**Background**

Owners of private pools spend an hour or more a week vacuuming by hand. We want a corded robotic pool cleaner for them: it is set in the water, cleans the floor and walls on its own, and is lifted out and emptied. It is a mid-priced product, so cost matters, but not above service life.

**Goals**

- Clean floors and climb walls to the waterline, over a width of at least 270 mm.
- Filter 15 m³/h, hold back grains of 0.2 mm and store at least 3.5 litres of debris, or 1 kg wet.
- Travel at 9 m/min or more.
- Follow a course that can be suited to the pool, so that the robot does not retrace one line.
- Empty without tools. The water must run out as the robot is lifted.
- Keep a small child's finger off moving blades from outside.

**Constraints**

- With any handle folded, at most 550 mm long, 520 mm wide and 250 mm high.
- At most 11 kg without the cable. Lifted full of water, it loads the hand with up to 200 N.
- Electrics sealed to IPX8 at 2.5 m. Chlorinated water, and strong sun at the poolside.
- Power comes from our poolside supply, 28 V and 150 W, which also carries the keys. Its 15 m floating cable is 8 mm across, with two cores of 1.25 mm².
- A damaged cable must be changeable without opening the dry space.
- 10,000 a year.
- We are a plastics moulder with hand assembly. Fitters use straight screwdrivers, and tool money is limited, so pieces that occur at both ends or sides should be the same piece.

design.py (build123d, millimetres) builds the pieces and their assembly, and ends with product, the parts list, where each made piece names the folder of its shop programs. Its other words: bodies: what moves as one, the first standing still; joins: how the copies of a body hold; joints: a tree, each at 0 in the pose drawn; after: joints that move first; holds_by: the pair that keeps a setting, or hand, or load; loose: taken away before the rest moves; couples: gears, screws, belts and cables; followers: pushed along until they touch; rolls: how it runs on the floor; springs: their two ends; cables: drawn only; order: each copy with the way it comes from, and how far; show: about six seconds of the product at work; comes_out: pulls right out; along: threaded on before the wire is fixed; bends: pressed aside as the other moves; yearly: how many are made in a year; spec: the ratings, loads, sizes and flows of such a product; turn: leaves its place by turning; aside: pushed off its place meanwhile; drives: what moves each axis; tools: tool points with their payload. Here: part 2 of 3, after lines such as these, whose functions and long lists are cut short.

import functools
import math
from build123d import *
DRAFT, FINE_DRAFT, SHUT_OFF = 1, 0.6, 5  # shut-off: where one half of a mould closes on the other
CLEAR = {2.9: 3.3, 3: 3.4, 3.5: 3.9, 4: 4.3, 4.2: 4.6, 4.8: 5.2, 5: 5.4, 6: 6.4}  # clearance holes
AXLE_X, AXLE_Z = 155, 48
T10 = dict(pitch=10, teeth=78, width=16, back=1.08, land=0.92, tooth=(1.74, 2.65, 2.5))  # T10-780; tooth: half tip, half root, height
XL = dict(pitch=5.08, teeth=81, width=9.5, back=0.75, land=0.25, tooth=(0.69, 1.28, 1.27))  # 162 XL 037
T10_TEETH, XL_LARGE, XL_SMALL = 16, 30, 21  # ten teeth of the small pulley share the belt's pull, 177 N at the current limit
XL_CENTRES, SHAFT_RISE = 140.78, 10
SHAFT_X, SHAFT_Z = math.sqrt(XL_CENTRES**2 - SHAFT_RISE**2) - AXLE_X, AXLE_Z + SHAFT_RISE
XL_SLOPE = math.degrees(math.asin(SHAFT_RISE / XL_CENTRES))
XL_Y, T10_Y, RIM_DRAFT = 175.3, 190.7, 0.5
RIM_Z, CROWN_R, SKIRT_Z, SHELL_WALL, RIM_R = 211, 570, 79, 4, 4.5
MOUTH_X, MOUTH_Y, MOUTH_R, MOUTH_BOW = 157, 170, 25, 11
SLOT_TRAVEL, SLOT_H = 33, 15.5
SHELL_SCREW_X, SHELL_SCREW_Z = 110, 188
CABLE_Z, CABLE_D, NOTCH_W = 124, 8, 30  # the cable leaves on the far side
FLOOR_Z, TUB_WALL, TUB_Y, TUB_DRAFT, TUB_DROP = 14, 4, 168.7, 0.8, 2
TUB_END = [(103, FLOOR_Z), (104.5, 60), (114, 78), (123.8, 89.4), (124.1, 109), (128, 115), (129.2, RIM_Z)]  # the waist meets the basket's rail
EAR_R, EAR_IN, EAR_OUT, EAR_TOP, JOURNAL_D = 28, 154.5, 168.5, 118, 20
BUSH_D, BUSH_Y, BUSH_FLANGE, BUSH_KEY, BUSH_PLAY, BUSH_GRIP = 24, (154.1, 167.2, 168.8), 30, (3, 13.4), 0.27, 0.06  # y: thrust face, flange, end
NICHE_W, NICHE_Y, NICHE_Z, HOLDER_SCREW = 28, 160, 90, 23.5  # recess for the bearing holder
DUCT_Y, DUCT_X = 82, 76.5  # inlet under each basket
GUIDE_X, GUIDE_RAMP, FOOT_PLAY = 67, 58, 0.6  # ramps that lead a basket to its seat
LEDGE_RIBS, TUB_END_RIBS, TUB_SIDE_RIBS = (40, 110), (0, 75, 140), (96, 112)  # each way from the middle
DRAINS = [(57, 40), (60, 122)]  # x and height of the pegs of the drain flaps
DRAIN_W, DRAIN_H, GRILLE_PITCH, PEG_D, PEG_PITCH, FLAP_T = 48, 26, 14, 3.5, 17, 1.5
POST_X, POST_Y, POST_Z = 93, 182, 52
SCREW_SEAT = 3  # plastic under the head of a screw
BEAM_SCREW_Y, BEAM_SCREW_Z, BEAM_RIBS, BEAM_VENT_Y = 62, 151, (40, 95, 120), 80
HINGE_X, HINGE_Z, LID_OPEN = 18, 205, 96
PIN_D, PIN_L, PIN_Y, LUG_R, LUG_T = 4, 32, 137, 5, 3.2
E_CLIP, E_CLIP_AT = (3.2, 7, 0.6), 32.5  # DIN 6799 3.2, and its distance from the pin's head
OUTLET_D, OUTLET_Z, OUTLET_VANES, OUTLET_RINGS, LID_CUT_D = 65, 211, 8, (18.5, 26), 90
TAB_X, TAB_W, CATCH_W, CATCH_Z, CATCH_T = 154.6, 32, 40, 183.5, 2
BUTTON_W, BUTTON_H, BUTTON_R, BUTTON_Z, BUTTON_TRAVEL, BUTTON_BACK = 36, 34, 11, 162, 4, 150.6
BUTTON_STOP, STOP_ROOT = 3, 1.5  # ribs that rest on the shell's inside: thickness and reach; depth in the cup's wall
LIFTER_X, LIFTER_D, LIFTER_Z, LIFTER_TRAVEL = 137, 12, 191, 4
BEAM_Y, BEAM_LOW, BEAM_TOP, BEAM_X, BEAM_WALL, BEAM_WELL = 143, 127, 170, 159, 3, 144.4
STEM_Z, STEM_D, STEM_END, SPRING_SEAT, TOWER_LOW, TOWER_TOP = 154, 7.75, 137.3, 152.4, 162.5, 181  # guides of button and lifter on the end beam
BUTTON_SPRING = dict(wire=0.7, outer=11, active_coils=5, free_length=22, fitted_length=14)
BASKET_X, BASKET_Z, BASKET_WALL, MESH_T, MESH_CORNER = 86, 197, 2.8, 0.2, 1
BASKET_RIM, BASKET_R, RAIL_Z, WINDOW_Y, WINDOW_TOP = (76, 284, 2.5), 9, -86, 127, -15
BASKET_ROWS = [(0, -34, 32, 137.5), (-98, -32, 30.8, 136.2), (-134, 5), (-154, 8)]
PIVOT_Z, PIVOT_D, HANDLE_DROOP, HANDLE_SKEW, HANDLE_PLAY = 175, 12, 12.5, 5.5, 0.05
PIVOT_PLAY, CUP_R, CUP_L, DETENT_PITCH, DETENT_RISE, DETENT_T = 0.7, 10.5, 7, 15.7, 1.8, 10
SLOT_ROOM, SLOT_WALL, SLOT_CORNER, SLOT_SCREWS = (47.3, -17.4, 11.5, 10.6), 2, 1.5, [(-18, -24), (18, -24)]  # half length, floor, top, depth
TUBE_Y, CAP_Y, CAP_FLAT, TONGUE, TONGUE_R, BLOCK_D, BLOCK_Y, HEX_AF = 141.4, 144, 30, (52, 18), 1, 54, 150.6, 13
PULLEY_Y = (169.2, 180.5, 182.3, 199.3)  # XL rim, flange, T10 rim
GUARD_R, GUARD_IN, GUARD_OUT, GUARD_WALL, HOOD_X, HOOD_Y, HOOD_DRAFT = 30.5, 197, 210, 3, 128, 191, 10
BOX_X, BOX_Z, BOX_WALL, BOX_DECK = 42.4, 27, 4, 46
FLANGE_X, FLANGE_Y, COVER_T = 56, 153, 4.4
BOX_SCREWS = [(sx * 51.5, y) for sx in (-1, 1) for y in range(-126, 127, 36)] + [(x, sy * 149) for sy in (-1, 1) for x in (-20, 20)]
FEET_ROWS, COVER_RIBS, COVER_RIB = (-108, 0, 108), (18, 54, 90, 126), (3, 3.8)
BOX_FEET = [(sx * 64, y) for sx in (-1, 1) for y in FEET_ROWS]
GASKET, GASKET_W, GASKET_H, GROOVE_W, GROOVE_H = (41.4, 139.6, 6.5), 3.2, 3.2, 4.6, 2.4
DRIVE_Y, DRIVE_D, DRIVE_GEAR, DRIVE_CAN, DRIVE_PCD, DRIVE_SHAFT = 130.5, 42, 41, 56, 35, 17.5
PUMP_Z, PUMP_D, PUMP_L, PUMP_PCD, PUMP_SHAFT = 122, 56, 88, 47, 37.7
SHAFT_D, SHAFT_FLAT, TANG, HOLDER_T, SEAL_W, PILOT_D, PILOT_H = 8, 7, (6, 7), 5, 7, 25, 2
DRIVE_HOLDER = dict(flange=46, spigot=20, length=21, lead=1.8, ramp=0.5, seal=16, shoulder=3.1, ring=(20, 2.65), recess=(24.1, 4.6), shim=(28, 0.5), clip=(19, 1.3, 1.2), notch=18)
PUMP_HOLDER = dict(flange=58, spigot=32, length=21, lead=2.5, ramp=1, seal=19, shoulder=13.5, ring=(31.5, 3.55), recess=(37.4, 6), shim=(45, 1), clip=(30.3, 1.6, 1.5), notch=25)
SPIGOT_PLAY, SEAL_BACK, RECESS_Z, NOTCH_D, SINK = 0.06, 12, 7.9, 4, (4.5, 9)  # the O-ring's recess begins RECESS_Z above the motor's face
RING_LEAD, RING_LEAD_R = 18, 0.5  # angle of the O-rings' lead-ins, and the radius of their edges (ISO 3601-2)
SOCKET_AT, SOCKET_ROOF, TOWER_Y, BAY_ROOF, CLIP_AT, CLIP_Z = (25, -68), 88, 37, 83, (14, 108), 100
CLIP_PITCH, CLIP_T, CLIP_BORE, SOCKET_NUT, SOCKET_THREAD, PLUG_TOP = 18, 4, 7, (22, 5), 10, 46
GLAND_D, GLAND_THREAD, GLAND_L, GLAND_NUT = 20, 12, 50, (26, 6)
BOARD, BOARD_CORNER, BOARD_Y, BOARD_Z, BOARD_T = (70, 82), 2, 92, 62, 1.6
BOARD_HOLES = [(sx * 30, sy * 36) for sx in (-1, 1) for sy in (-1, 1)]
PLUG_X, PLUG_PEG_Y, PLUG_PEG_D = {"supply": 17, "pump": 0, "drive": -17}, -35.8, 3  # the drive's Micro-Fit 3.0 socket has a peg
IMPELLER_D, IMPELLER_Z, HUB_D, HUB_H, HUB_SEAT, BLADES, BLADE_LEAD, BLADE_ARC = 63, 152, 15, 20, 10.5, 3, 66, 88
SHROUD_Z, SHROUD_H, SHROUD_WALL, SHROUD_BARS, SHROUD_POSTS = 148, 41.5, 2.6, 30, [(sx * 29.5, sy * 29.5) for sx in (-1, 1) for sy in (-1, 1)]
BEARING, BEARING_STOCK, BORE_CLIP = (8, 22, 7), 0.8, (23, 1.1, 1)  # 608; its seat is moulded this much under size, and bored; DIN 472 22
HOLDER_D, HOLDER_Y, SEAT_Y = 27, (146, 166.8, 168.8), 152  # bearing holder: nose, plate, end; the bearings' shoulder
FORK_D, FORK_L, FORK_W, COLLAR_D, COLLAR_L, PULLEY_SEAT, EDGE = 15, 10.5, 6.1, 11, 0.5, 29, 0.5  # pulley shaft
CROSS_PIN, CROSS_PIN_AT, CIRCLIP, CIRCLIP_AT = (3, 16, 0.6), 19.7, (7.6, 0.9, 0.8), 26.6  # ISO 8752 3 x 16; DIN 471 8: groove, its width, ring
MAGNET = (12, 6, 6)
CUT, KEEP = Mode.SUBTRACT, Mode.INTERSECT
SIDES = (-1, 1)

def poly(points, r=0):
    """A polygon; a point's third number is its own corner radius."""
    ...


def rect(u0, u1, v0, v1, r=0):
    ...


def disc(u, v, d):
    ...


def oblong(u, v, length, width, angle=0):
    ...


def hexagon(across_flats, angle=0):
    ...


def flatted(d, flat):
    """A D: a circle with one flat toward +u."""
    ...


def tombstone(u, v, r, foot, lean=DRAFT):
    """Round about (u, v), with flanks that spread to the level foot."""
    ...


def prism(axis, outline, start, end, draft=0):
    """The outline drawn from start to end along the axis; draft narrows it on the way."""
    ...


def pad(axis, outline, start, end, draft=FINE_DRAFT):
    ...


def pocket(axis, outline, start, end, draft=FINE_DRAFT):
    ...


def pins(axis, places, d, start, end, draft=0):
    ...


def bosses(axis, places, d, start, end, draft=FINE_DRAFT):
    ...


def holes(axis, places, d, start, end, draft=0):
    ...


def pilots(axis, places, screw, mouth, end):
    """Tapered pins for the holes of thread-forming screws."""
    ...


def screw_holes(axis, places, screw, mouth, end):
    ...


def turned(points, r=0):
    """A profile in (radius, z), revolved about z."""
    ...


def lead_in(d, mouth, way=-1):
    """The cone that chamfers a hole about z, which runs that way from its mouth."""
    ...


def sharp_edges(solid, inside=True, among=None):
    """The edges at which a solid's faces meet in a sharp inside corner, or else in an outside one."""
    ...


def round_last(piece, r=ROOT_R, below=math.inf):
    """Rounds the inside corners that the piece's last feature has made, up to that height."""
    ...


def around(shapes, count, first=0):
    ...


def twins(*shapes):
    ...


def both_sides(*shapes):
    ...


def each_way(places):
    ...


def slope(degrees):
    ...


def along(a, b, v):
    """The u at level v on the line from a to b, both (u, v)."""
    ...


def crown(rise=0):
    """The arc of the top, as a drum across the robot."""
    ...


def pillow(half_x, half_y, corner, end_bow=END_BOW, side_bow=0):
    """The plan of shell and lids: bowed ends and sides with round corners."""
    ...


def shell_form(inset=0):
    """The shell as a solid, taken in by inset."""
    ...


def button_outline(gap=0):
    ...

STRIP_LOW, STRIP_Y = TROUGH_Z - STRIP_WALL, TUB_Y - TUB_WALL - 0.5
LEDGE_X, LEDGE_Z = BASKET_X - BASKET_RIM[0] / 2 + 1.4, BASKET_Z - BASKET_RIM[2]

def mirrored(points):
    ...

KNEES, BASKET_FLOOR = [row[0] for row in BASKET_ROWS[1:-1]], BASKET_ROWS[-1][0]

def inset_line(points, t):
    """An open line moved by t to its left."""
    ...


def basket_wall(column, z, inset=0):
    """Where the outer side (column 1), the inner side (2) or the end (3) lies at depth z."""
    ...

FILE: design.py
def make_brush_block():
    """Flange, journal and hexagon."""
    r, back, shoulder, end = JOURNAL_D / 2, BLOCK_Y + 3.1, PULLEY_Y[0], PULLEY_Y[1]
    with BuildPart() as block:
        add(turned([(0, BLOCK_Y), (BLOCK_D / 2, BLOCK_Y), (BLOCK_D / 2, back, 0.6), (r, back), (r - 0.15, shoulder - 0.6), (r - 0.7, shoulder), (0, shoulder)]))
        pad("z", hexagon(HEX_AF), shoulder, end)
        pad("z", rect(-TONGUE[0] / 2 + 2, TONGUE[0] / 2 - 2, -TONGUE[1] / 2, TONGUE[1] / 2, 3), BLOCK_Y, CAP_Y)
        fillet(block.edges().group_by(Axis.Z)[0], TONGUE_R)
        pocket("z", rect(4.3 - TONGUE[0] / 2, TONGUE[0] / 2 - 4.3, 2.2 - TONGUE[1] / 2, TONGUE[1] / 2 - 2.2, 1), CAP_Y, BLOCK_Y)
        holes("z", [(0, 0)], 13.2, BLOCK_Y, shoulder - 3, FINE_DRAFT)
        holes("z", [(0, 0)], CLEAR[4.8] + 0.3, shoulder - 3, end, FINE_DRAFT)
    return block.part


def bush_seat(grip=0):
    """The outside of a bush, with its key, or the hole that grips it; it narrows inward."""
    (w, r), (face, flange, _), play = BUSH_KEY, BUSH_Y, 0.3 if grip else 0
    return [prism("z", outline, flange, face - 3 if grip else face, FINE_DRAFT) for outline in (disc(0, 0, BUSH_D - grip), rect(-(w + play) / 2, (w + play) / 2, BUSH_D / 2 - 1, r + play))]


def make_axle_bush():
    """The wearing part between brush block and chassis; its bore tapers as the journal does."""
    face, flange, end = BUSH_Y
    with BuildPart() as bush:
        add(bush_seat())
        bosses("z", [(0, 0)], BUSH_FLANGE, flange, end, 0)
        holes("z", [(0, 0)], JOURNAL_D + BUSH_PLAY, face, end, FINE_DRAFT)
        add(lead_in(JOURNAL_D, face, 1), mode=CUT)
    return bush.part


# Belts and pulleys

def pitch_radius(belt, teeth):
    return belt["pitch"] * teeth / (2 * math.pi)


def toothed_rim(belt, teeth, start, end):
    """A pulley's rim, with a gap on +y. It has its standard diameter under the middle of the belt, and the least draft that frees it"""
    taper = abs(end - start) / 2 * slope(RIM_DRAFT)
    r = pitch_radius(belt, teeth) - belt["land"]
    tip, root, height = belt["tooth"]
    flank = (root - tip) / height
    gap = poly(mirrored([(tip + 0.1, r - height - 0.15), (root + 0.15 + flank, r + 1)]))
    return prism("z", disc(0, 0, 2 * (r + taper)), start, end, RIM_DRAFT).cut(*around([prism("z", gap, start, end, -RIM_DRAFT)], teeth))


def make_main_pulley():
    """An XL rim and a T10 rim on either side of one flange."""
    z0, z1, z2, z3 = PULLEY_Y
    with BuildPart() as pulley:
        add([toothed_rim(XL, XL_LARGE, z1, z0), toothed_rim(T10, T10_TEETH, z2, z3)])
        bosses("z", [(0, 0)], 53.4, z1, z2, 0)
        holes("z", [(0, 0)], 39.5, z0, z1, DRAFT)  # cored from both sides
        round_last(pulley, SCREW_SEAT / 2)
        holes("z", [(0, 0)], 38, z3, z1 + SCREW_SEAT, DRAFT)
        round_last(pulley, SCREW_SEAT / 2)
        bosses("z", [(0, 0)], 20, z1, z0)
        round_last(pulley, SCREW_SEAT / 2)
        add(around([prism("z", rect(9, 20.5, -1, 1), z1, z0, DRAFT)], 6, 30))  # they keep the bush in
        pocket("z", hexagon(HEX_AF + 0.2), z0, z1)
        holes("z", [(0, 0)], CLEAR[4.8], z1, z2 + 2)
    return pulley.part


BEARING_Y = SEAT_Y + 2 * BEARING[2]
CIRCLIP_Y = SEAT_Y + CIRCLIP_AT


def make_small_pulley():
    """XL teeth and one flange; its slot takes the shaft's cross pin"""
    d, z0, z1, face = CROSS_PIN[0], PULLEY_Y[0] + 0.6, PULLEY_Y[1], CIRCLIP_Y - 0.15
    with BuildPart() as pulley:
        add(toothed_rim(XL, XL_SMALL, z1, z0))
        bosses("z", [(0, 0)], 38, z1, z1 + 1.4, 0)
        holes("z", [(0, 0)], 25.5, z0, face - 2, DRAFT)
        bosses("z", [(0, 0)], 13, face - 2, z0)
        pad("z", rect(-13.2, 13.2, -d / 2 - 2.7, d / 2 + 2.7), face - 2, z0)
        bosses("z", [(0, 0)], 12, z0, BEARING_Y)
        holes("z", [(0, 0)], SHAFT_D + 0.34, BEARING_Y, face, FINE_DRAFT)
        pocket("z", rect(-12.6, 12.6, -d / 2 - 0.3, d / 2 + 0.3), BEARING_Y, face - 3)
        holes("z", [(0, 0)], 24.5, z1 + 2, face, DRAFT)  # room for the circlip and its pliers
    return pulley.part


def make_belt(belt, first, second, centres, phase=0):
    """An endless toothed belt round two pulleys, the first on the origin; a tooth stands phase past where it leaves the first."""
    r1, r2 = pitch_radius(belt, first), pitch_radius(belt, second)
    a = math.asin((r1 - r2) / centres)
    run, wrap = centres * math.cos(a), r2 * (math.pi - 2 * a)

    def point(s, h):
        s %= belt["pitch"] * belt["teeth"]
        if s < run:
            return (r1 + h) * math.sin(a) + s * math.cos(a), (r1 + h) * math.cos(a) - s * math.sin(a)
        if s < run + wrap:
            t = math.pi / 2 - a - (s - run) / r2
            return centres + (r2 + h) * math.cos(t), (r2 + h) * math.sin(t)
        if s < 2 * run + wrap:
            s -= run + wrap
            return centres + (r2 + h) * math.sin(a) - s * math.cos(a), -(r2 + h) * math.cos(a) - s * math.sin(a)
        t = a - math.pi / 2 - (s - 2 * run - wrap) / r1
        return (r1 + h) * math.cos(t), (r1 + h) * math.sin(t)

    (tip, root, height), land, back = belt["tooth"], belt["land"], belt["back"]
    tooth = [(-root, -land), (-tip, -land - height), (tip, -land - height), (root, -land), (belt["pitch"] / 2, -land)]
    inside = [point(k * belt["pitch"] + phase + u, h) for k in range(belt["teeth"]) for u, h in tooth]
    p, q = point(0, back), point(run, back)
    with BuildPart() as loop:
        with BuildLine() as outside:
            Line(p, q)
            ThreePointArc(q, (centres + r2 + back, 0), (q[0], -q[1]))
            Line((q[0], -q[1]), (p[0], -p[1]))
            ThreePointArc((p[0], -p[1]), (-r1 - back, 0), p)
        extrude(Face(outside.wire(), [Wire.make_polygon(inside)]), belt["width"] / 2, dir=(0, 0, 1), both=True)
    return loop.part


def make_t10_belt():
    return make_belt(T10, T10_TEETH, T10_TEETH, 2 * AXLE_X)


XL_LEAN = math.degrees(math.asin((pitch_radius(XL, XL_LARGE) - pitch_radius(XL, XL_SMALL)) / XL_CENTRES))
XL_PHASE = XL["pitch"] * ((XL_SLOPE - XL_LEAN) * XL_LARGE / 360 - 1)  # its teeth lie in the gaps of both pulleys
SHAFT_TURN = XL_SLOPE - XL_LEAN + 360 / XL_SMALL * (5 - (XL_PHASE - XL_CENTRES * math.cos(math.radians(XL_LEAN))) / XL["pitch"] % 1)


def make_xl_belt():
    return make_belt(XL, XL_LARGE, XL_SMALL, XL_CENTRES, XL_PHASE)


def make_pulley_shaft():
    """z = 0 is the shoulder for its two bearings. Its fork takes the gear motor's tang loosely, so that only torque passes, or holds the magnet"""
    r, head, collar, (groove, width, _) = SHAFT_D / 2, FORK_D / 2, COLLAR_D / 2, CIRCLIP
    fork = [(0, -FORK_L), (head - EDGE, -FORK_L), (head, EDGE - FORK_L), (head, -COLLAR_L - EDGE), (head - EDGE, -COLLAR_L)]
    slot = [(FORK_W / 2 + EDGE, -FORK_L), (FORK_W / 2, EDGE - FORK_L), (FORK_W / 2, TANG[1] - FORK_L)]
    with BuildPart() as shaft:
        add(turned([*fork, (collar, -COLLAR_L), (collar, 0), (r, 0), (r, PULLEY_SEAT - EDGE), (r - EDGE, PULLEY_SEAT), (0, PULLEY_SEAT)]))
        pocket("x", poly(mirrored(slot)), -FORK_D, FORK_D, 0)
        add(turned([(groove / 2, CIRCLIP_AT), (head, CIRCLIP_AT), (head, CIRCLIP_AT + width), (groove / 2, CIRCLIP_AT + width)]), mode=CUT)
        holes("x", [(0, CROSS_PIN_AT)], CROSS_PIN[0], -head, head)
    return shaft.part


def make_bearing_holder(stock=0):
    """z runs out from the middle of the robot. It seats in the chassis wall, which so takes the belt's pull, and its nose centres the drive's seal holder on the bearings"""
    (nose, plate, end), (groove, width, _), bore = HOLDER_Y, BORE_CLIP, DRIVE_HOLDER["spigot"]
    taper = FINE_DRAFT if stock else 0
    with BuildPart() as holder:
        pad("z", oblong(0, 0, 2 * HOLDER_SCREW + 14, NICHE_W, 90), plate, end, 0)
        bosses("z", [(0, 0)], HOLDER_D, plate, nose)
        holes("z", [(0, 0)], BEARING[1] - stock / 2, end, SEAT_Y, taper)
        holes("z", [(0, 0)], bore - stock / 2, nose, SEAT_Y, taper)
        add([lead_in(bore, nose, 1), lead_in(BEARING[1], end)], mode=CUT)
        if not stock:
            holes("z", [(0, 0)], groove, BEARING_Y, BEARING_Y + width)
        holes("z", [(0, s * HOLDER_SCREW) for s in SIDES], CLEAR[2.9], plate, end)
    return holder.part


# Chassis

def tub_side(z):
    return TUB_Y - (RIM_Z - z) * slope(TUB_DRAFT)


def tub_end(z):
    return along(*TUB_END[-2:], z)


@functools.cache
def tub_form(inset=0):
    """The tub as a solid, up to above its rim."""
    end = inset_line([(0, FLOOR_Z), *TUB_END[:-1], (tub_end(230), 230)], inset)[1:]
    end = [(*p, r) for p, r in zip(end[:-1], (7 - inset, 20 + inset, 20 + inset, 9 - inset, 2 + inset, 6.5 - inset))] + [(end[-1][0], 230)]
    with BuildPart() as form:
        pad("y", poly(mirrored(end)), -200, 200, 0)
        add(prism("x", poly(mirrored([(tub_side(z) - inset, z) for z in (0, 240)])), -200, 200), mode=KEEP)
        if inset:  # it passes round the recesses
            add(twins(prism("z", rect(SHAFT_X - NICHE_W / 2 - inset + 0.3, SHAFT_X + NICHE_W / 2 + inset - 0.3, -200, inset - 0.6 - NICHE_Y), NICHE_Z + inset, 0, -FINE_DRAFT)), mode=CUT)
        if inset == TUB_WALL:
            fillet([e for e in sharp_edges(form.part, inside=False) if e.center().Z < RIM_Z], TUB_WALL / 2)
    return form.solid()


def niche():
    """The recess in the drive side's wall."""
    room = prism("y", rect(SHAFT_X - NICHE_W / 2, SHAFT_X + NICHE_W / 2, 0, NICHE_Z, TUB_WALL / 2 + EDGE), -NICHE_Y, -180, -DRAFT)
    return room.fillet(TUB_WALL / 2, room.faces().sort_by(Axis.Y)[-1].edges())


def ear_plane(z):
    return EAR_IN - (z - AXLE_Z) * slope(FINE_DRAFT)


def ear_outline(less):
    r, top, leave = EAR_R - less, EAR_TOP - less, math.radians(10)
    neck = (-AXLE_X + r * math.sin(leave), AXLE_Z + r * math.cos(leave))
    with BuildSketch() as outline:
        with BuildLine():
            ThreePointArc(neck, (-AXLE_X - r, AXLE_Z), (-AXLE_X, AXLE_Z - r))
            Polyline((-AXLE_X, AXLE_Z - r), (-100, AXLE_Z - r), (-100, top), (less - tub_end(top) - 11, top), neck)
        make_face()
    return outline.face()


def drain_places():
    """Each flap's pegs, on the drive side's wall."""
    return [Pos(s * x, -tub_side(z), z) * Rot(TUB_DRAFT - 90, 0, 0) * Rot(0, 0, 180) for x, z in DRAINS for s in SIDES]


def chassis_side_holes():
    """What both side walls have alike, drawn on the drive side."""
    inside, outside = 8 - TUB_Y, -200
    grilles = [prism("y", rect(s * x + k * GRILLE_PITCH - 6, s * x + k * GRILLE_PITCH + 6, z - DRAIN_H + 7, z - 6, 1.5), inside, outside) for x, z in DRAINS for s in SIDES for k in (-1, 0, 1)]
    pegs = pins("y", [(s * x + k * PEG_PITCH, z) for x, z in DRAINS for s in SIDES for k in (-1, 0, 1)], PEG_D + 0.15, inside, outside)
    posts = pilots("y", [(s * POST_X, POST_Z) for s in SIDES], 4.2, -POST_Y - 1, 1.5 - tub_side(POST_Z)) + pilots("y", [(SHAFT_X, SHAFT_Z + s * HOLDER_SCREW) for s in SIDES], 2.9, -HOLDER_Y[2], 6 - NICHE_Y)
    screws = pins("y", [(s * SHELL_SCREW_X, SHELL_SCREW_Z) for s in SIDES], CLEAR[3], inside, outside)
    bushes = [seat.moved(Pos(s * AXLE_X, 0, AXLE_Z) * NEAR) for s in SIDES for seat in (*bush_seat(BUSH_GRIP), lead_in(BUSH_D, BUSH_Y[1]))]
    holder = [seat.moved(SHAFTS[0]) for seat in (prism("z", disc(0, 0, HOLDER_D + 0.1), HOLDER_Y[1], NICHE_Y - 6, FINE_DRAFT), lead_in(HOLDER_D, HOLDER_Y[1]))]
    return grilles + pegs + screws + posts + bushes + holder


def slot_screws():
    return [(u, PIVOT_Z + v) for u, v in SLOT_SCREWS]


def chassis_windows():
    """The openings in the tub's walls, by the way that each looks out."""
    near, beam = chassis_side_holes(), pins("x", [(s * BEAM_SCREW_Y, BEAM_SCREW_Z) for s in SIDES], CLEAR[3.5], -120, -220)
    slot = prism("y", oblong(0, PIVOT_Z, 2 * SLOT_TRAVEL + PIVOT_D, PIVOT_D + PIVOT_PLAY), 8 - TUB_Y, -200)
    cover = pilots("y", slot_screws(), 3.5, -TUB_Y - 7, 8 - TUB_Y)
    far = pins("y", [(0, PIVOT_Z)], PIVOT_D + PIVOT_PLAY, TUB_Y - 8, 200) + pins("y", [(-SHAFT_X, CABLE_Z)], GLAND_D + 0.2, TUB_Y - 8, 200)  # M20 gland
    return {"-Y": near + cover + [slot], "+Y": [h.rotate(Axis.Z, 180) for h in near] + far, "-X": beam, "+X": [h.rotate(Axis.Z, 180) for h in beam]}


def inlets():
    return twins(prism("z", rect(DUCT_X + 0.3, TUB_END[0][0] - 5, -DUCT_Y + 0.5, DUCT_Y - 0.5, 3), FLOOR_Z - 1, FLOOR_Z + TUB_WALL + 1))


def ear():
    """The cheek that carries the front axle on the drive side; its inner face leans with the mould's draft."""
    floor, roof, r = AXLE_Z - EAR_R + 3.2, EAR_TOP - 3.2, TUB_WALL / 2 + EDGE
    hollow = [(-AXLE_X, floor), (-TUB_END[0][0] - 1.2, floor, r), *[(-x - 1, z) for x, z in TUB_END[1:5]], (-tub_end(EAR_TOP) - 0.6, roof, r), (-tub_end(EAR_TOP) - 8.5, roof, r), (7.5 - AXLE_X, AXLE_Z + EAR_R - 3)]
    inner = Pos(0, -EAR_IN, AXLE_Z) * Rot(90 - FINE_DRAFT, 0, 0) * Pos(0, -AXLE_Z)
    with BuildPart() as cheek:
        loft([ear_outline(0).moved(inner), ear_outline(0.3).moved(Plane.XZ.offset(EAR_OUT - 0.4).location)], ruled=True)
        pocket("y", (poly(hollow) + disc(-AXLE_X, AXLE_Z, 2 * EAR_R - 6.4)).face(), -EAR_OUT, -EAR_IN - 2.8)
        bosses("y", [(-AXLE_X, AXLE_Z)], BUSH_D + 7.5, -EAR_IN - 1, -BUSH_Y[1])
        fillet(sharp_edges(cheek.part), 1.5)
        for z in (AXLE_Z - 7, AXLE_Z + 7):
            pad("y", rect(9.5 - AXLE_X, -TUB_END[0][0], z - 1.1, z + 1.1), -EAR_IN - 1, 3 - EAR_OUT)
    return cheek.solid()


def ear_root(cheek):
    """The round between a cheek's inner face and the tub. It runs out under the step of the waist, so that the cavity can leave."""
    with BuildPart() as root:
        add([tub_form(), cheek])
        fillet([e for e in sharp_edges(root.part) if e.center().Y > -EAR_IN - 1], TUB_WALL / 2)
        add(prism("z", rect(-TUB_END[4][0] - TUB_WALL / 2 - EDGE, -100, -EAR_IN - 2, 2 * TUB_WALL - EAR_IN), EAR_TOP, FLOOR_Z + 1, FINE_DRAFT), mode=KEEP)
    return root.solid()


def make_chassis():
    floor, basket_floor, rail = FLOOR_Z + TUB_WALL, BASKET_Z + BASKET_FLOOR, BASKET_Z + RAIL_Z - 5.5
    with BuildPart() as inside:  # ribs
        for y in each_way(LEDGE_RIBS):  # they carry the baskets' rims
            add(twins(prism("z", rect(BASKET_X - BASKET_ROWS[0][1] + 0.45, 135, y - 1.55, y + 1.55), TUB_END[4][1], LEDGE_Z, FINE_DRAFT)))
        for y in each_way(TUB_END_RIBS):
            add(twins(prism("z", rect(122.8, 135, y - 1.5, y + 1.5), 84, LEDGE_Z - 6, FINE_DRAFT)))
        for x in each_way(TUB_SIDE_RIBS):
            add(both_sides(prism("z", rect(x - 1.6, x + 1.6, 160, 175), floor - 1, 130, FINE_DRAFT)))
        add(tub_form(TUB_WALL / 2), mode=KEEP)
    face = lambda z: (BASKET_X - basket_wall(1, z - BASKET_Z) + 0.6, z)
    duct = prism("z", rect(DUCT_X - 3, 130, -DUCT_Y - 3.6, DUCT_Y + 3.6, 5), floor - 1, rail + 1, FINE_DRAFT) - prism("z", rect(DUCT_X, 140, -DUCT_Y, DUCT_Y, 1.5), floor - 1, rail + 1, -FINE_DRAFT)
    duct &= prism("y", poly([(DUCT_X - 4, floor - 1), (125, floor - 1), (125, rail), face(rail), *[face(BASKET_Z + z) for z in KNEES], face(basket_floor), (DUCT_X - 4, basket_floor)]), -TUB_Y, TUB_Y)
    stop = basket_wall(3, BASKET_FLOOR) + FOOT_PLAY
    guide = prism("x", poly([(stop - 0.5, floor - 1), (170, floor - 1), (170, basket_floor + 4 + (170 - stop) * slope(GUIDE_RAMP)), (stop, basket_floor + 4)]), GUIDE_X - 4, GUIDE_X + 4)
    guide &= prism("z", rect(GUIDE_X - 1.9, GUIDE_X + 1.9, 0, 175), floor - 1, 110, FINE_DRAFT)
    cheek = ear()
    with BuildPart() as chassis:
        add(tub_form())
        add(twins(*both_sides(cheek)))
        add(twins(*both_sides(ear_root(cheek))))
        add(twins(niche()), mode=CUT)
        add(twins(*pins("y", [(s * POST_X, POST_Z) for s in SIDES], 9.6, 2 - tub_side(POST_Z), -POST_Y, FINE_DRAFT)))
        add(twins(*pins("y", [(SHAFT_X, SHAFT_Z + s * HOLDER_SCREW) for s in SIDES], 7, 1 - NICHE_Y, -HOLDER_Y[1], FINE_DRAFT)))
        add(twins(*pins("y", [(SHAFT_X, SHAFT_Z)], HOLDER_D + 6.4, 1 - NICHE_Y, -HOLDER_Y[1], FINE_DRAFT)))  # seat of the bearing holder
        bosses("y", slot_screws(), 7.6, 3 - TUB_Y, -TUB_Y - 7)
        round_last(chassis)
        add(tub_form(TUB_WALL), mode=CUT)
        add(crown(-TUB_DROP), mode=KEEP)
        pocket("y", poly(mirrored([(HINGE_X, STRIP_LOW), (HINGE_X + 0.4, RIM_Z)])), -200, 200, 0)  # the centre strip lies here
        add(twins(duct & tub_form(TUB_WALL / 2)))  # walls of the inlet ducts
        round_last(chassis, 1.2, below=floor + 0.5)  # and on from the floor up the end wall
        add(twins(*both_sides(guide & tub_form(TUB_WALL / 2))))  # they lead the baskets' feet
        round_last(chassis, 1.5)
        bosses("z", BOX_FEET, 9.4, floor - 1, BOX_Z)
        round_last(chassis, 1.5)
        for y in FEET_ROWS:
            add(twins(prism("z", rect(FLANGE_X + 1, DUCT_X - 2, y - 1.1, y + 1.1), floor - 1, floor + 4, FINE_DRAFT)))
        add(inside.part)
        add(inlets(), mode=CUT)
        screw_holes("z", BOX_FEET, 4.2, BOX_Z, FLOOR_Z + 2.6)
        for windows in chassis_windows().values():
            add(windows, mode=CUT)
    return chassis.part


# End beams and latches

def beam_form(inset=0):
    """The end beam as a solid; it is open toward the chassis."""
    with BuildPart() as form:
        pad("x", rect(inset - BEAM_Y, BEAM_Y - inset, BEAM_LOW + inset, BEAM_TOP - inset, max(5 - inset, 2.5)), -120, -BEAM_X - 5, DRAFT)
        add(prism("z", pillow(BEAM_X - inset, MOUTH_Y - inset, 30 - inset, 9), 100, 200), mode=KEEP)
        pocket("x", rect(-26 - inset, 26 + inset, 100, 200), inset - BEAM_WELL, -170, -DRAFT)  # the button moves in here
        if inset == BEAM_WALL:
            round_last(form, 1.5 * BEAM_WALL)
        if inset in (0, BEAM_WALL):  # the wall's inside corners, on both its sides
            fillet([e for e in sharp_edges(form.part, inside=not inset) if e.center().X < -121], BEAM_WALL / 2)
    return form.solid()


def lifter_room(gap, top, lean=DRAFT):
    """A slot round the lifter that is open toward the chassis."""
    return prism("z", tombstone(0, 0, gap, -12, lean).rotate(Axis.Z, 90).moved(Pos(-LIFTER_X, 0)), *top)


def beam_vents():
    """Notches above and below, so that the beam floods and drains."""
    return both_sides(prism("x", rect(BEAM_VENT_Y - 6, BEAM_VENT_Y + 6, BEAM_LOW - 3, BEAM_TOP + 3), -120, -133, SHUT_OFF))


def make_end_beam():
    """It carries the latch button and the lid lifter"""
    screws, flange = [(s * BEAM_SCREW_Y, BEAM_SCREW_Z) for s in SIDES], LIFTER_D / 2 + 1.6
    with BuildPart() as ribs:
        for y in each_way(BEAM_RIBS):
            pad("x", rect(y - 1, y + 1, 120, 180), -165, -130)
        bosses("x", screws, 7.6, -160, -120)
        pad("x", tombstone(0, STEM_Z, 6.2, TOWER_LOW - 1), -150, -STEM_END - 0.3)
        pad("x", rect(-flange - 2.5, flange + 2.5, TOWER_LOW - 2.4, BEAM_TOP), -BEAM_WELL, -120)
        add(beam_form(BEAM_WALL / 2), mode=KEEP)
    with BuildPart() as beam:
        add(beam_form())
        add(beam_form(BEAM_WALL), mode=CUT)
        add(ribs.part)
        bosses("x", [(0, STEM_Z)], BUTTON_SPRING["outer"] + 1.6, 1 - BEAM_WELL, -SPRING_SEAT)  # it lengthens the stem's guide, and seats the spring
        pad("x", rect(-flange - 2.5, flange + 2.5, BEAM_TOP - BEAM_WALL + 0.3, TOWER_TOP + 2.4), -120, BUTTON_TRAVEL - BUTTON_BACK)  # the button stops on this tower
        pad("x", rect(-flange - 2.4, flange + 2.4, TOWER_LOW - 2.4, BEAM_TOP), 1 - BEAM_WELL, BUTTON_TRAVEL - BUTTON_BACK, 0)
        add(lifter_room(flange, (TOWER_LOW, TOWER_TOP)) & prism("x", rect(-20, 20, TOWER_LOW, TOWER_TOP), -128, -150, FINE_DRAFT), mode=CUT)
        add(lifter_room(LIFTER_D / 2 + 0.25, (TOWER_TOP - 1, TOWER_TOP + 4), SHUT_OFF), mode=CUT)
        pocket("y", poly([(-tub_end(100), 100), (-100, 100), (-100, 200), (-tub_end(200), 200)]), -200, 200, 0)
        add(beam_vents(), mode=CUT)
        screw_holes("x", screws, 3.5, -128, -153)
        holes("x", [(0, STEM_Z)], STEM_D - 0.5, -130, -SPRING_SEAT, -FINE_DRAFT)
    return beam.part

def make_button():
    """A cup that stands flush in the shell."""
    stem, back, tip, top = [(0, STEM_Z)], -BUTTON_BACK, 2.2 - TAB_X, CATCH_Z + 4.5
    foot = BUTTON_Z - BUTTON_H / 2
    with BuildPart() as stops:  # two above the spring and one below it, so that the spring seats the button square and its catch stays in the hook
        for s in SIDES:
            pad("x", rect(s * (BUTTON_W / 2 - STOP_ROOT), s * (BUTTON_W / 2 + BUTTON_STOP), BUTTON_Z - BUTTON_STOP, BUTTON_Z), back, -175)
        pad("x", rect(-BUTTON_STOP / 2, BUTTON_STOP / 2, foot - BUTTON_STOP, foot + STOP_ROOT), back, -175)
        add(shell_form(SHELL_WALL + 0.03), mode=KEEP)
    with BuildPart() as room:
        pad("x", button_outline(-2), back + 3, -175)
        add(shell_form(2.4), mode=KEEP)
    with BuildPart() as button:
        pad("x", button_outline(0.15), back, -175)
        add(shell_form(0.2), mode=KEEP)
        pad("x", poly(mirrored([(BUTTON_W / 2 - 1, BUTTON_Z + 2), (CATCH_W / 2, BUTTON_Z + 12), (CATCH_W / 2, top, 1)])), back, back + 2, DRAFT)
        pocket("x", rect(-11, 11, BUTTON_Z, CATCH_Z), back, back + 3, -DRAFT)
        add(room.part, mode=CUT)
        add(prism("x", disc(*stem[0], STEM_D), -172, -STEM_END, FINE_DRAFT) & shell_form(1.2))
        pad("y", poly([(back, CATCH_Z), (tip, CATCH_Z), (tip, CATCH_Z + 1.2), (back, CATCH_Z + CATCH_T)]), 1 - CATCH_W / 2, CATCH_W / 2 - 1, 0)
        add(stops.part)
        screw_holes("x", stem, 3.5, -STEM_END, -166)
    return button.part


def make_lifter():
    """A sprung cup that raises the freed lid; z = 0 is its top."""
    r, foot = LIFTER_D / 2, TOWER_TOP - 0.18 - LIFTER_Z
    with BuildPart() as lifter:
        add(turned([(0, -1), (r - 2, -1), (r - 1.7, 0), (r - 0.1, 0, 0.4), (r, foot), (r + 1.3, foot), (r + 1.3, foot - 2), (4, foot - 2), (3.85, -3), (0, -3)]))
    return lifter.part


def make_spring(spring, less=0):
    with BuildPart() as coil:
        bosses("z", [(0, 0)], spring["outer"], 0, spring["fitted_length"] - less, 0)
        holes("z", [(0, 0)], spring["outer"] - 2 * spring["wire"], 0, spring["fitted_length"])
    return coil.part


# Sealed unit

ROOF_Z = PUMP_Z + HOLDER_T + 0.2 + BOX_WALL
DRIVE_WALL = DRIVE_Y + HOLDER_T + 0.5  # inside of the end wall, at the shaft
BARREL_R, SEAT_R = DRIVE_HOLDER["flange"] / 2 + 2, DRIVE_HOLDER["shim"][0] / 2 + 2


def circle_of(pcd, first):
    return [(pcd / 2 * math.cos(math.radians(first + 90 * k)), pcd / 2 * math.sin(math.radians(first + 90 * k))) for k in range(4)]


DRIVE_SCREWS, PUMP_SCREWS = circle_of(DRIVE_PCD, 45), circle_of(PUMP_PCD, 45)


@functools.cache
def housing_form(inset=0):
    """The housing as a solid: a deck with a barrel for the drive, towers for pump and socket, and a bay for the board."""
    foot, end = BOX_Z, DRIVE_WALL + BOX_WALL + (SHAFT_Z - BOX_Z) * slope(FINE_DRAFT) - inset
    with BuildPart() as form:
        pad("z", rect(-60, 60, -150, 150), foot, BOX_DECK - inset, 0)
        pad("y", tombstone(SHAFT_X, SHAFT_Z, BARREL_R + BOX_WALL - inset, foot), -150, 0, 0)
        pad("z", rect(7 + inset, 60, SOCKET_AT[1] - 19 + inset, 0, 6.6 - inset), foot, SOCKET_ROOF - inset, DRAFT)
        pad("z", rect(-60, 60, 0, 150), foot, BAY_ROOF - inset, 0)
        pad("z", rect(-60, 60, inset - TOWER_Y, TOWER_Y - inset), foot, ROOF_Z - inset, DRAFT)
        add(prism("z", rect(inset - BOX_X, BOX_X - inset, -end, end, 6.6 - inset), foot, 140, FINE_DRAFT), mode=KEEP)
        if inset in (0, BOX_WALL):  # the wall's inside corners; less on its wet side, where barrel and tower would meet in a lump
            fillet([e for e in sharp_edges(form.part, inside=not inset) if e.center().Z > foot + 1], BOX_WALL / 2 if inset else BOX_WALL / 4)
    return form.solid()


def shim_z(holder):
    """Where the shim lies on the housing, above the motor's face."""
    return RECESS_Z + holder["recess"][1]


def ring_z(holder):
    """The middle of the O-ring, which the water keeps on the floor of its recess."""
    return RECESS_Z + holder["ring"][1] / 2 + 0.3


def clip_z(holder):
    return shim_z(holder) + holder["shim"][1]


def spigot_seat(holder, place):
    """The hole for a seal holder, the recess for its O-ring, which is open to the water, and the shim's face."""
    d, mouth, face, lead = holder["recess"][0], shim_z(holder), holder["shim"][0] / 2 + 0.3, holder["lead"]
    recess = turned([(0, RECESS_Z), (d / 2, RECESS_Z), (d / 2, mouth - lead), (d / 2 + lead * slope(RING_LEAD), mouth), (face, mouth), (face, mouth + 1), (0, mouth + 1)])
    return [s.moved(place) for s in (prism("z", disc(0, 0, holder["spigot"] + 0.3), HOLDER_T - 1, RECESS_Z), recess)]


def seat_core():
    """It hollows the foot of the drive's seat from the dry side, and stops short of the gasket."""
    room = prism("z", rect(SHAFT_X - SEAT_R + 1.5, SHAFT_X + SEAT_R - 1.5, 0.8 - GASKET[1], 5 - DRIVE_WALL, BOX_WALL / 2), BOX_Z, SHAFT_Z - SEAT_R / 2, FINE_DRAFT)
    return room - prism("y", disc(SHAFT_X, SHAFT_Z, 2 * SEAT_R - 2), -FLANGE_Y, 0)


def clip_screws():
    return [(CLIP_AT[0] + s * CLIP_PITCH / 2, CLIP_AT[1]) for s in SIDES]


def board_screws():
    return [(x, BOARD_Y + y) for x, y in BOARD_HOLES]


def make_housing():
    top, key, foot = BOX_Z + BOX_WALL, NOTCH_D / 2 - 0.1, BASKET_Z + BASKET_FLOOR
    stop = BASKET_X - basket_wall(2, BASKET_FLOOR) - FOOT_PLAY
    ramp = poly([(BOX_X - 2, top - 1), (stop + 0.2, top - 1), (stop, foot + 4), (BOX_X + 3, foot + 4 + (stop - BOX_X - 3) * slope(GUIDE_RAMP)), (BOX_X - 1.7, foot + 4 + (stop - BOX_X - 3) * slope(GUIDE_RAMP))])
    with BuildPart() as housing:
        add(housing_form())
        boss = prism("y", tombstone(SHAFT_X, SHAFT_Z, SEAT_R, BOX_Z), -DRIVE_WALL - 1, -FLANGE_Y)
        add(boss & prism("z", rect(-60, 60, -DRIVE_Y - shim_z(DRIVE_HOLDER) - 0.6, 0), BOX_Z, 90, FINE_DRAFT))
        round_last(housing, 1.5)
        pad("z", rect(-FLANGE_X, FLANGE_X, -FLANGE_Y, FLANGE_Y, 14), BOX_Z, top)
        round_last(housing, 1.2)
        for x, y in BOX_FEET:
            pad("z", oblong(x * 0.92, y, 23, 13), BOX_Z, top)
        for y in FEET_ROWS:  # they stop the baskets' feet
            add(twins(prism("y", ramp, y - 2, y + 2) & prism("z", rect(0, 60, y - 1.5, y + 1.5), top - 1, 70, FINE_DRAFT)))
            round_last(housing, below=BOX_DECK)
        bosses("z", BOX_SCREWS, 7.6, top - 1, BOX_Z + 12)
        round_last(housing, 0.6)
        for x, y in BOX_SCREWS:  # webs from the bosses to the wall
            web = rect(x * 0.78, x, y - 1.2, y + 1.2) if abs(x) > BOX_X else rect(x - 1.2, x + 1.2, y * 0.93, y)
            pad("z", web, top - 1, BOX_Z + 11)
        bosses("z", [(0, 0)], PUMP_HOLDER["shim"][0], ROOF_Z - 1, PUMP_Z + shim_z(PUMP_HOLDER))
        round_last(housing, BOX_WALL / 2)
        bosses("z", SHROUD_POSTS, 8, ROOF_Z - 1, SHROUD_Z)
        round_last(housing)
        bosses("z", clip_screws(), 8, BAY_ROOF - 1, CLIP_Z)
        round_last(housing)
        pad("z", rect(*[x for x, _ in clip_screws()], CLIP_AT[1] - 1.7, CLIP_AT[1] + 1.7), BAY_ROOF - 1, CLIP_Z)  # saddle of the cable clamp
        pocket("y", tombstone(CLIP_AT[0], CLIP_Z, CLIP_BORE / 2, CLIP_Z + 1), CLIP_AT[1] - 5, CLIP_AT[1] + 5, 0)
        add(housing_form(BOX_WALL), mode=CUT)
        add(seat_core(), mode=CUT)
        pad("z", rect(SHAFT_X - key - 0.05, SHAFT_X + key + 0.05, -DRIVE_WALL - 1, -DRIVE_Y - 0.5), SHAFT_Z + BARREL_R + 1, SHAFT_Z + DRIVE_HOLDER["notch"])  # keys that take the motors' torque
        pad("z", rect(-key, key, PUMP_HOLDER["notch"], TOWER_Y - 3), ROOF_Z - 1, PUMP_Z + 0.5)
        for s in SIDES:  # they hold the socket's nut by its flats
            pad("z", rect(SOCKET_AT[0] + s * (SOCKET_NUT[0] / 2 + 0.1), SOCKET_AT[0] + s * 14, SOCKET_AT[1] - 8, SOCKET_AT[1] + 8), SOCKET_ROOF - BOX_WALL + 0.5, SOCKET_ROOF - BOX_WALL - SOCKET_NUT[1], DRAFT)
        bosses("z", board_screws(), 6.2, BOARD_Z + BOARD_T, BAY_ROOF - 2, -FINE_DRAFT)
        round_last(housing)
        screw_holes("z", board_screws(), 2.9, BOARD_Z + BOARD_T, BAY_ROOF - BOX_WALL)
        screw_holes("z", BOX_SCREWS, 3.5, BOX_Z, BOX_Z + 10)
        holes("z", BOX_FEET, CLEAR[4.2] + 0.8, BOX_Z, top)  # the unit follows the bearing holder before it is screwed down
        screw_holes("z", SHROUD_POSTS, 3.5, SHROUD_Z, ROOF_Z - 0.6)
        screw_holes("z", clip_screws(), 3.5, CLIP_Z, BAY_ROOF - 0.6)
        holes("z", [SOCKET_AT], 16.4, SOCKET_ROOF - 5, SOCKET_ROOF, FINE_DRAFT)  # M16 panel socket
        add(spigot_seat(DRIVE_HOLDER, DRIVE) + spigot_seat(PUMP_HOLDER, PUMP), mode=CUT)
    return housing.part


def gasket_loop(width, start, end):
    """The gasket lies against the groove's inner wall, where the water presses it."""
    x, y, r = GASKET
    band = lambda w: prism("z", rect(-x - w, x + w, -y - w, y + w, r + w), start, end)
    return band(width) - band(0)


def make_box_cover():
    """z = 0 is the face that meets the housing. A rib runs under the gasket, and one across at each pair of screws."""
    x, y = BOX_X - BOX_WALL - 0.3, DRIVE_WALL + 0.1
    with BuildPart() as cover:
        pad("z", rect(-FLANGE_X, FLANGE_X, -FLANGE_Y, FLANGE_Y, 14), 0, -COVER_T, DRAFT)
        add(gasket_loop(GROOVE_W, 0, -GROOVE_H), mode=CUT)
        pad("z", rect(-x, x, -y, y, 3), 0, 3, 5)  # pilot into the housing
        pocket("z", rect(2.4 - x, x - 2.4, 2.4 - y, y - 2.4, 1), 3, 0, DRAFT)
        bosses("z", [(0, 0)], PUMP_D + 5.4, 0, 9)  # ring that steadies the pump motor
        holes("z", [(0, 0)], PUMP_D + 0.8, 9, 0, DRAFT)
        (w, h), (u, v, r) = COVER_RIB, (size + GROOVE_W / 2 for size in GASKET)
        add(prism("z", rect(-u - w / 2, u + w / 2, -v - w / 2, v + w / 2, r + w / 2), -COVER_T, -COVER_T - h, DRAFT) - prism("z", rect(w / 2 - u, u - w / 2, w / 2 - v, v - w / 2, r - w / 2), -COVER_T, -COVER_T - h, -DRAFT))
        for row in each_way(COVER_RIBS):
            pad("z", rect(-u, u, row - w / 2, row + w / 2), -COVER_T, -COVER_T - h, DRAFT)
            if abs(row) > PUMP_D / 2 + 5:
                pad("z", rect(1 - x, x - 1, row - 1.2, row + 1.2), 0, 2.5, DRAFT)
        holes("z", BOX_SCREWS, CLEAR[3.5], 0, -COVER_T)
    return cover.part


def make_gasket():
    with BuildPart() as gasket:
        add(gasket_loop(GASKET_W, 0, GASKET_H))
        fillet(gasket.edges().filter_by(Plane.XY), 1.4)
    return gasket.part


def seal_holder(sizes, screws):
    """z = 0 lies on the motor's face, to which it is screwed inside the dry box. Its spigot stands out in the water, and leads the motor's heat there.
    The greased O-ring goes on over two lead-ins: at the spigot's end, and at that edge of the circlip's groove which bears no load."""
    flange, spigot, seal, top, (groove, width, _) = sizes["flange"] / 2, (sizes["spigot"] - SPIGOT_PLAY) / 2, sizes["seal"] / 2, sizes["length"], sizes["clip"]
    pilot, low = PILOT_D / 2 + 0.02, clip_z(sizes)
    outside = [(flange, 0), (flange, HOLDER_T - EDGE), (flange - EDGE, HOLDER_T), (spigot, HOLDER_T), (spigot, low - sizes["ramp"], RING_LEAD_R), (spigot - sizes["ramp"] * slope(RING_LEAD), low), (groove / 2, low), (groove / 2, low + width), (spigot, low + width),
               (spigot, top - sizes["lead"], RING_LEAD_R), (spigot - sizes["lead"] * slope(RING_LEAD), top, RING_LEAD_R)]
    inside = [(seal + 0.3, top), (seal, top - 0.8), (seal, sizes["shoulder"]), (SEAL_BACK / 2, sizes["shoulder"]), (SEAL_BACK / 2, PILOT_H + 0.1), (pilot, PILOT_H + 0.1), (pilot, 0.3), (pilot + 0.3, 0)]
    with BuildPart() as holder:
        add(turned(outside + inside))
        with Locations([(x, y, HOLDER_T) for x, y in screws]):
            CounterSinkHole(SINK[0] / 2, SINK[1] / 2, HOLDER_T, 90)  # ISO 10642 M4
        pocket("z", oblong(0, sizes["notch"] + 10, 20 + NOTCH_D, NOTCH_D, 90), 0, HOLDER_T, 0)
    return holder.part


def make_drive_holder():
    return seal_holder(DRIVE_HOLDER, DRIVE_SCREWS)


def make_pump_holder():
    return seal_holder(PUMP_HOLDER, PUMP_SCREWS)


def blade_sector(arc, r0=HUB_D / 2 - 1.5, r1=IMPELLER_D / 2):
    ends = [(100 * math.cos(math.radians(a)), -100 * math.sin(math.radians(a))) for a in (0, arc / 2, arc)]
    return ((disc(0, 0, 2 * r1) - disc(0, 0, 2 * r0)).face() & poly([(0, 0), *ends])).face()


def screw_band(low, high, r0=HUB_D / 2 - 2.5, r1=IMPELLER_D / 2 + 4):
    """What lies between two heights above the blade's helix."""
    rise = BLADE_LEAD / 360
    return Solid.make_loft([rect(r0, r1, low + a * rise, high + a * rise).outer_wire().moved(Rot(0, 0, -a) * Plane.XZ.location) for a in range(-12, BLADE_ARC + 20, 14)])


def under_blade():
    """The room under a blade's middle, with flanks that spread toward the hub's foot."""
    return screw_band(-30, 1.9) & prism("z", blade_sector(BLADE_ARC, r1=IMPELLER_D / 2 + 1), HUB_H, -1, -SHUT_OFF)


def make_impeller():
    """Left-hand blades: it turns anticlockwise from above, so that its drag tightens the hub screw. z = 0 is the foot of the hub."""
    bore = PUMP_Z + PUMP_SHAFT - IMPELLER_Z  # the screw clamps it to the shaft's end
    with BuildPart() as impeller:
        bosses("z", [(0, 0)], HUB_D, 0, HUB_H)
        sector = prism("z", blade_sector(BLADE_ARC), -5, 25)
        root = under_blade() & prism("z", disc(0, 0, HUB_D + 0.2), 0, HUB_H, -FINE_DRAFT)  # under a blade the hub's draft runs the other way
        add(around([screw_band(0.8, 3) & sector, root], BLADES))
        pocket("z", flatted(SHAFT_D + 0.15, SHAFT_FLAT + 0.15), 0, bore, 0)
        holes("z", [(0, 0)], CLEAR[4], 0, HUB_H)
        holes("z", [(0, 0)], 9, HUB_H, HUB_SEAT, DRAFT)
    return impeller.part


def make_shroud():
    """Impeller guard: a duct on four lugs, with bars that keep fingers out, 5.1 apart at most, and vanes that take the swirl out. z = 0 is its foot."""
    r = OUTLET_D / 2
    with BuildPart() as shroud:
        add(turned([(0, 0), (r + SHROUD_WALL + 1.2, 0), (r + SHROUD_WALL, SHROUD_H, 0.6), (0, SHROUD_H)]))
        for angle in (45, -45):
            pad("z", oblong(0, 0, 2 * math.hypot(*SHROUD_POSTS[0]) + 10, 11, angle), 0, SCREW_SEAT, 0)
        add(turned([(0, 0), (r + 1.5, 0), (r + 0.4, 2.5), (r, SHROUD_H), (0, SHROUD_H)]), mode=CUT)
        add(around([prism("z", rect(9, r + 1.2, -1, 1), SHROUD_H, SHROUD_H - 13, DRAFT)], 6))
        bar = prism("z", rect(r + 1.5, r + SHROUD_WALL + 0.9, -1.2, 1.2), 0, ROOF_Z + 1 - SHROUD_Z, FINE_DRAFT)
        add(around([bar], SHROUD_BARS))
        add(turned([(8, SHROUD_H - 13), (10, SHROUD_H - 13), (10.2, SHROUD_H), (7.8, SHROUD_H)]))
        holes("z", SHROUD_POSTS, CLEAR[3.5], 0, SCREW_SEAT)
    return shroud.part


def make_board():
    with BuildPart() as board:
        pad("z", rect(-BOARD[0] / 2, BOARD[0] / 2, -BOARD[1] / 2, BOARD[1] / 2, BOARD_CORNER), 0, BOARD_T, 0)
        holes("z", BOARD_HOLES, 3.2, 0, BOARD_T)
        holes("z", [(PLUG_X["drive"], PLUG_PEG_Y)], PLUG_PEG_D, 0, BOARD_T)
    return board.part


# Bought parts. A motor's face lies on z = 0 and its shaft points to +z.
# Both motors are ordered with a thermal protector in the winding's circuit, and with a stainless shaft that is hard-chromed where the seal runs.

def motor_face(screws):
    bosses("z", [(0, 0)], PILOT_D, 0, PILOT_H, 0)
    holes("z", screws, 4, 0, -8)  # M4
    holes("z", [(0, 0)], SHAFT_D + 0.1, PILOT_H, -20)


def make_gear_motor():
    r, rear = DRIVE_D / 2, -DRIVE_GEAR - DRIVE_CAN
    with BuildPart() as motor:
        add(turned([(0, 0), (r - 0.4, 0), (r, -0.4), (r, -DRIVE_GEAR), (r - 0.5, -DRIVE_GEAR), (r - 0.5, rear, 1.5), (6.5, rear), (6.5, rear - 2), (0, rear - 2)]))
        motor_face(DRIVE_SCREWS)
        for s in SIDES:  # terminals
            pad("z", rect(-2, 2, s * 14 - 0.3, s * 14 + 0.3), rear, rear - 5, 0)
    return motor.part


def make_pump_motor():
    r = PUMP_D / 2
    with BuildPart() as motor:
        add(turned([(0, 0), (r - 0.5, 0), (r, -0.5), (r, -10), (r - 0.4, -10), (r - 0.4, 16 - PUMP_L), (r, 16 - PUMP_L), (r, -PUMP_L, 1.5), (11, -PUMP_L), (11, -PUMP_L - 5), (0, -PUMP_L - 5)]))
        motor_face(PUMP_SCREWS)
        for s in SIDES:  # terminals
            pad("y", rect(s * 6 - 2.4, s * 6 + 2.4, 6 - PUMP_L, 6.8 - PUMP_L), r - 3, r + 5, 0)
    return motor.part


def motor_shaft(length):
    r = SHAFT_D / 2
    return turned([(0, -20), (r, -20), (r, length - 0.5), (r - 0.5, length), (0, length)])


def make_gear_motor_shaft():
    with BuildPart() as shaft:
        add(motor_shaft(DRIVE_SHAFT))
        add(both_sides(prism("y", rect(-SHAFT_D, SHAFT_D, DRIVE_SHAFT - TANG[1], DRIVE_SHAFT), TANG[0] / 2, SHAFT_D)), mode=CUT)
    return shaft.part


def make_pump_shaft():
    r = SHAFT_D / 2
    with BuildPart() as shaft:
        add(motor_shaft(PUMP_SHAFT))
        pocket("x", rect(-r, r, IMPELLER_Z - PUMP_Z - 0.5, PUMP_SHAFT), SHAFT_FLAT - r, r, 0)
        holes("z", [(0, 0)], 4, PUMP_SHAFT - 10, PUMP_SHAFT)  # M4
    return shaft.part


def make_lip_seal(outer):
    """Twin-lip shaft seal for 8 mm with grease between its lips; its open side is at +z, toward the water."""
    r, h, w = SHAFT_D / 2, (outer - SHAFT_D) / 2, SEAL_W
    with BuildPart() as seal:
        add(turned([(r + a * h, b * w) for a, b in [(0.2, 0), (0.93, 0), (1, 0.1), (1, 0.9), (0.93, 1), (0.72, 1), (0.72, 0.3), (0.42, 0.3), (0.5, 0.92), (0.25, 0.92), (0, 0.75), (0, 0.65), (0.25, 0.4), (0, 0.22), (0, 0.14)]]))
    return seal.part


def make_o_ring(bore, cord):
    with BuildPart() as ring:
        Torus((bore + cord) / 2, cord / 2)
    return ring.part


def make_ring(bore, outer, width):
    """A washer, or one ring of a bearing."""
    with BuildPart() as ring:
        add(turned([(bore / 2, 0), (outer / 2, 0), (outer / 2, width), (bore / 2, width)]))
    return ring.part


def make_screw(d, length, tapping=False):
    """Pan head with a cross recess: ISO 7045, or thread-forming with a point."""
    r, head, high = d / 2, (1.9 * d if tapping else {3: 5.6, 4: 8, 5: 9.5, 6: 12}[d]) / 2, 0.83 * d if tapping else 0.76 * d
    tip = [(0, -length), (0.1 * d, -length), (r, 0.8 * d - length)] if tapping else [(0, -length), (r - 0.45, -length), (r, 0.48 - length)]
    with BuildPart() as screw:
        add(turned([*tip, (r, 0), (head, 0), (head, 0.5 * high), (0.66 * head, high), (0, high)]))
        for angle in (0, 90):
            add(prism("y", poly(mirrored([(0.15 * d, 0.3 * high), (0.52 * d, high)])), -0.11 * d, 0.11 * d).rotate(Axis.Z, angle), mode=CUT)
    return screw.part


def make_sunk_screw(length):
    """ISO 10642 M4."""
    with BuildPart() as screw:
        add(turned([(0, 0), (4.48, 0), (2, -2.48), (2, 0.4 - length), (1.6, -length), (0, -length)]))
        pocket("z", hexagon(2.5), 0, -1.76, 0)
    return screw.part


def make_nut(d, across_flats, height):
    with BuildPart() as nut:
        pad("z", hexagon(across_flats), 0, height, 0)
        add(turned([(d / 2, 0), (across_flats / 2, 0), (across_flats * 0.6, 0.6), (across_flats * 0.6, height - 0.6), (across_flats / 2, height), (d / 2, height)]), mode=KEEP)
    return nut.part


def make_lock_nut(d, across_flats, body, height):
    """ISO 7040."""
    r = 0.47 * across_flats
    with BuildPart() as nut:
        add([make_nut(d, across_flats, body), turned([(d / 2, body), (r, body), (r, height - 0.8), (0.85 * r, height), (d / 2, height)])])
    return nut.part


def make_hinge_pin():
    """z = 0 is the underside of its head."""
    r, length, (groove, _, t) = PIN_D / 2, PIN_L + 3, E_CLIP
    neck = [(r, -E_CLIP_AT - t - 0.05), (groove / 2, -E_CLIP_AT - t - 0.05), (groove / 2, -E_CLIP_AT), (r, -E_CLIP_AT)]
    with BuildPart() as pin:
        add(turned([(0, -length), (r - 0.4, -length), (r, 0.4 - length), *neck, (r, 0), (3, 0), (3, 0.7), (2.7, 1), (0, 1)]))
    return pin.part


def make_e_clip():
    groove, outer, t = E_CLIP
    with BuildPart() as clip:
        add(make_ring(groove, outer, t))
        pocket("z", poly(mirrored([(0.44 * groove, 0), (0.44 * groove, 1.2), (2.2, outer / 2)])), 0, t, 0)
    return clip.part


def make_cross_pin():
    """Slotted spring pin, as fitted, about its middle."""
    d, length, wall = CROSS_PIN
    r, end = d / 2, length / 2
    with BuildPart() as pin:
        add(turned([(r - wall, -end), (r - wall / 2, -end), (r, wall - end), (r, end - wall), (r - wall / 2, end), (r - wall, end)]))
        pocket("z", rect(-0.18, 0.18, -d, 0), -end, end, 0)
    return pin.part


def make_circlip(groove, t, width, lug, hole):
    """DIN 471, as fitted: width is the ring's opposite the gap, lug the height of its eyes."""
    r = groove / 2
    with BuildPart() as ring:
        bosses("z", [(0, width / 5)], groove + 1.6 * width, 0, t, 0)
        pad("z", (rect(-lug - 0.1, lug + 0.1, -2 * r - lug, -0.6 * r) & disc(0, 0, groove + 2 * lug)).face(), 0, t, 0)
        holes("z", [(0, 0)], groove, 0, t)
        pocket("z", rect(-0.9, 0.9, -2 * r - lug, 0), 0, t, 0)
        holes("z", [(s * (lug / 2 + 0.5), -r - lug / 2 + 0.1) for s in SIDES], hole, 0, t)  # for the pliers
    return ring.part


def make_bore_clip():
    """DIN 472 22 x 1, as fitted."""
    groove, _, t = BORE_CLIP
    with BuildPart() as ring:
        bosses("z", [(0, 0)], groove, 0, t, 0)
        add(prism("z", disc(0, -0.5, groove - 4), 0, t) - prism("z", rect(-6, 6, -groove, 4.2 - groove / 2), 0, t), mode=CUT)
        pocket("z", rect(-2, 2, -groove, 0), 0, t, 0)
        holes("z", [(s * 3.9, -8.9) for s in SIDES], 2, 0, t)  # for the pliers
    return ring.part


def make_magnet():
    length, width, height = MAGNET
    with BuildPart() as magnet:
        pad("z", rect(-length / 2, length / 2, -width / 2, width / 2), 0, height, 0)
        chamfer(magnet.edges(), 0.3)
    return magnet.part


def make_gland():
    """Cable gland M20 x 1.5 with a ribbed sleeve that keeps the cable from kinking; z = 0 is the wall's outside."""
    r = GLAND_D / 2
    ribs = [p for k in range(5) for p in ((8.6 - 0.6 * k, 23 + 5 * k), (8.3 - 0.6 * k, 26 + 5 * k), (7.3 - 0.5 * k, 26 + 5 * k), (7.1 - 0.5 * k, 28 + 5 * k))]
    with BuildPart() as gland:
        add(turned([(0, -GLAND_THREAD), (r - 0.7, -GLAND_THREAD), (r, 0.7 - GLAND_THREAD), (r, 0), (12, 0), (12, 1), (r, 1), (r, 7), (11.5, 7), (11.5, 21, 3), *ribs, (5.1, GLAND_L), (0, GLAND_L)]))
        pad("z", hexagon(24, 30), 1, 6, 0)
        pad("z", hexagon(24, 30), 7, 15, 0)
        holes("z", [(0, 0)], CABLE_D, -GLAND_THREAD, GLAND_L)
    return gland.part


def make_socket():
    """Potted M12 T panel connector for an M16 hole, with its sealing ring; z = 0 is the wall's outside."""
    with BuildPart() as socket:
        add(turned([(0, -SOCKET_THREAD), (7.3, -SOCKET_THREAD), (8, 0.7 - SOCKET_THREAD), (8, 0), (10, 0), (10, 1), (6, 1), (6, 13.5), (5.5, 14), (4.2, 14), (4.2, 6), (0, 6)]))
        pad("z", hexagon(20), 1, 4, 0)
        holes("z", [(0, 0)], 8, -SOCKET_THREAD, 3 - SOCKET_THREAD)  # its leads leave here
    return socket.part


def make_plug():
    """The cable's moulded M12 T plug, which passes through the gland's hole and nut; z = 0 as for the socket."""
    outside = [(6, 6), (7, 6), (7.5, 6.5), (7.5, 18), (6.5, 18), (6.5, 19), (7.3, 19), (7.3, 34), (5.2, PLUG_TOP)]
    with BuildPart() as plug:
        add(turned([(0, 6.5), (4.1, 6.5), (4.1, 14), (6, 14), *outside, (CABLE_D / 2, PLUG_TOP), (CABLE_D / 2, 30), (0, 30)]))
    return plug.part


def make_cable_clip():
    """Clamp bar that two screws draw down on the cable, to squeeze its jacket by 1 mm; z = 0 lies on the saddle."""
    with BuildPart() as clip:
        pad("z", oblong(0, 0, CLIP_PITCH + 8, 8), 0, CLIP_T, 0)
        pad("y", tombstone(0, 0.5, CLIP_BORE / 2 + 1.9, 0), -4, 4, 0)
        holes("y", [(0, 0)], CLIP_BORE, -4, 4)
        holes("z", [(s * CLIP_PITCH / 2, 0) for s in SIDES], CLEAR[3.5], 0, CLIP_T)
    return clip.part


def make_desiccant():
    with BuildPart() as bag:
        pad("z", rect(-24, 24, -14, 14), 0, 9, 0)
        fillet(bag.edges(), 4)
    return bag.part


# Places

HALF_TURN = Rot(0, 0, 180)
TWINS = [Location(), HALF_TURN]
NEAR, FAR, BACK, FLIP = Rot(90, 0, 0), Rot(-90, 0, 0), Rot(0, 90, 0), Rot(180, 0, 0)  # z to -y, +y, +x, -z
CORNERS = [Pos(x * AXLE_X, 0, AXLE_Z) * side * NEAR for x in SIDES for side in TWINS]  # front near, front far, rear near, rear far
ROLLERS = CORNERS[::2]
SHAFTS = [t * Pos(SHAFT_X, 0, SHAFT_Z) * NEAR for t in TWINS]
SPINDLES = [s * Rot(0, 0, SHAFT_TURN) for s in SHAFTS]
GUARDS = [t * Pos(0, -GUARD_IN, AXLE_Z) * NEAR for t in TWINS]
DRIVE, PUMP = SHAFTS[0] * Pos(0, 0, DRIVE_Y), Pos(0, 0, PUMP_Z)
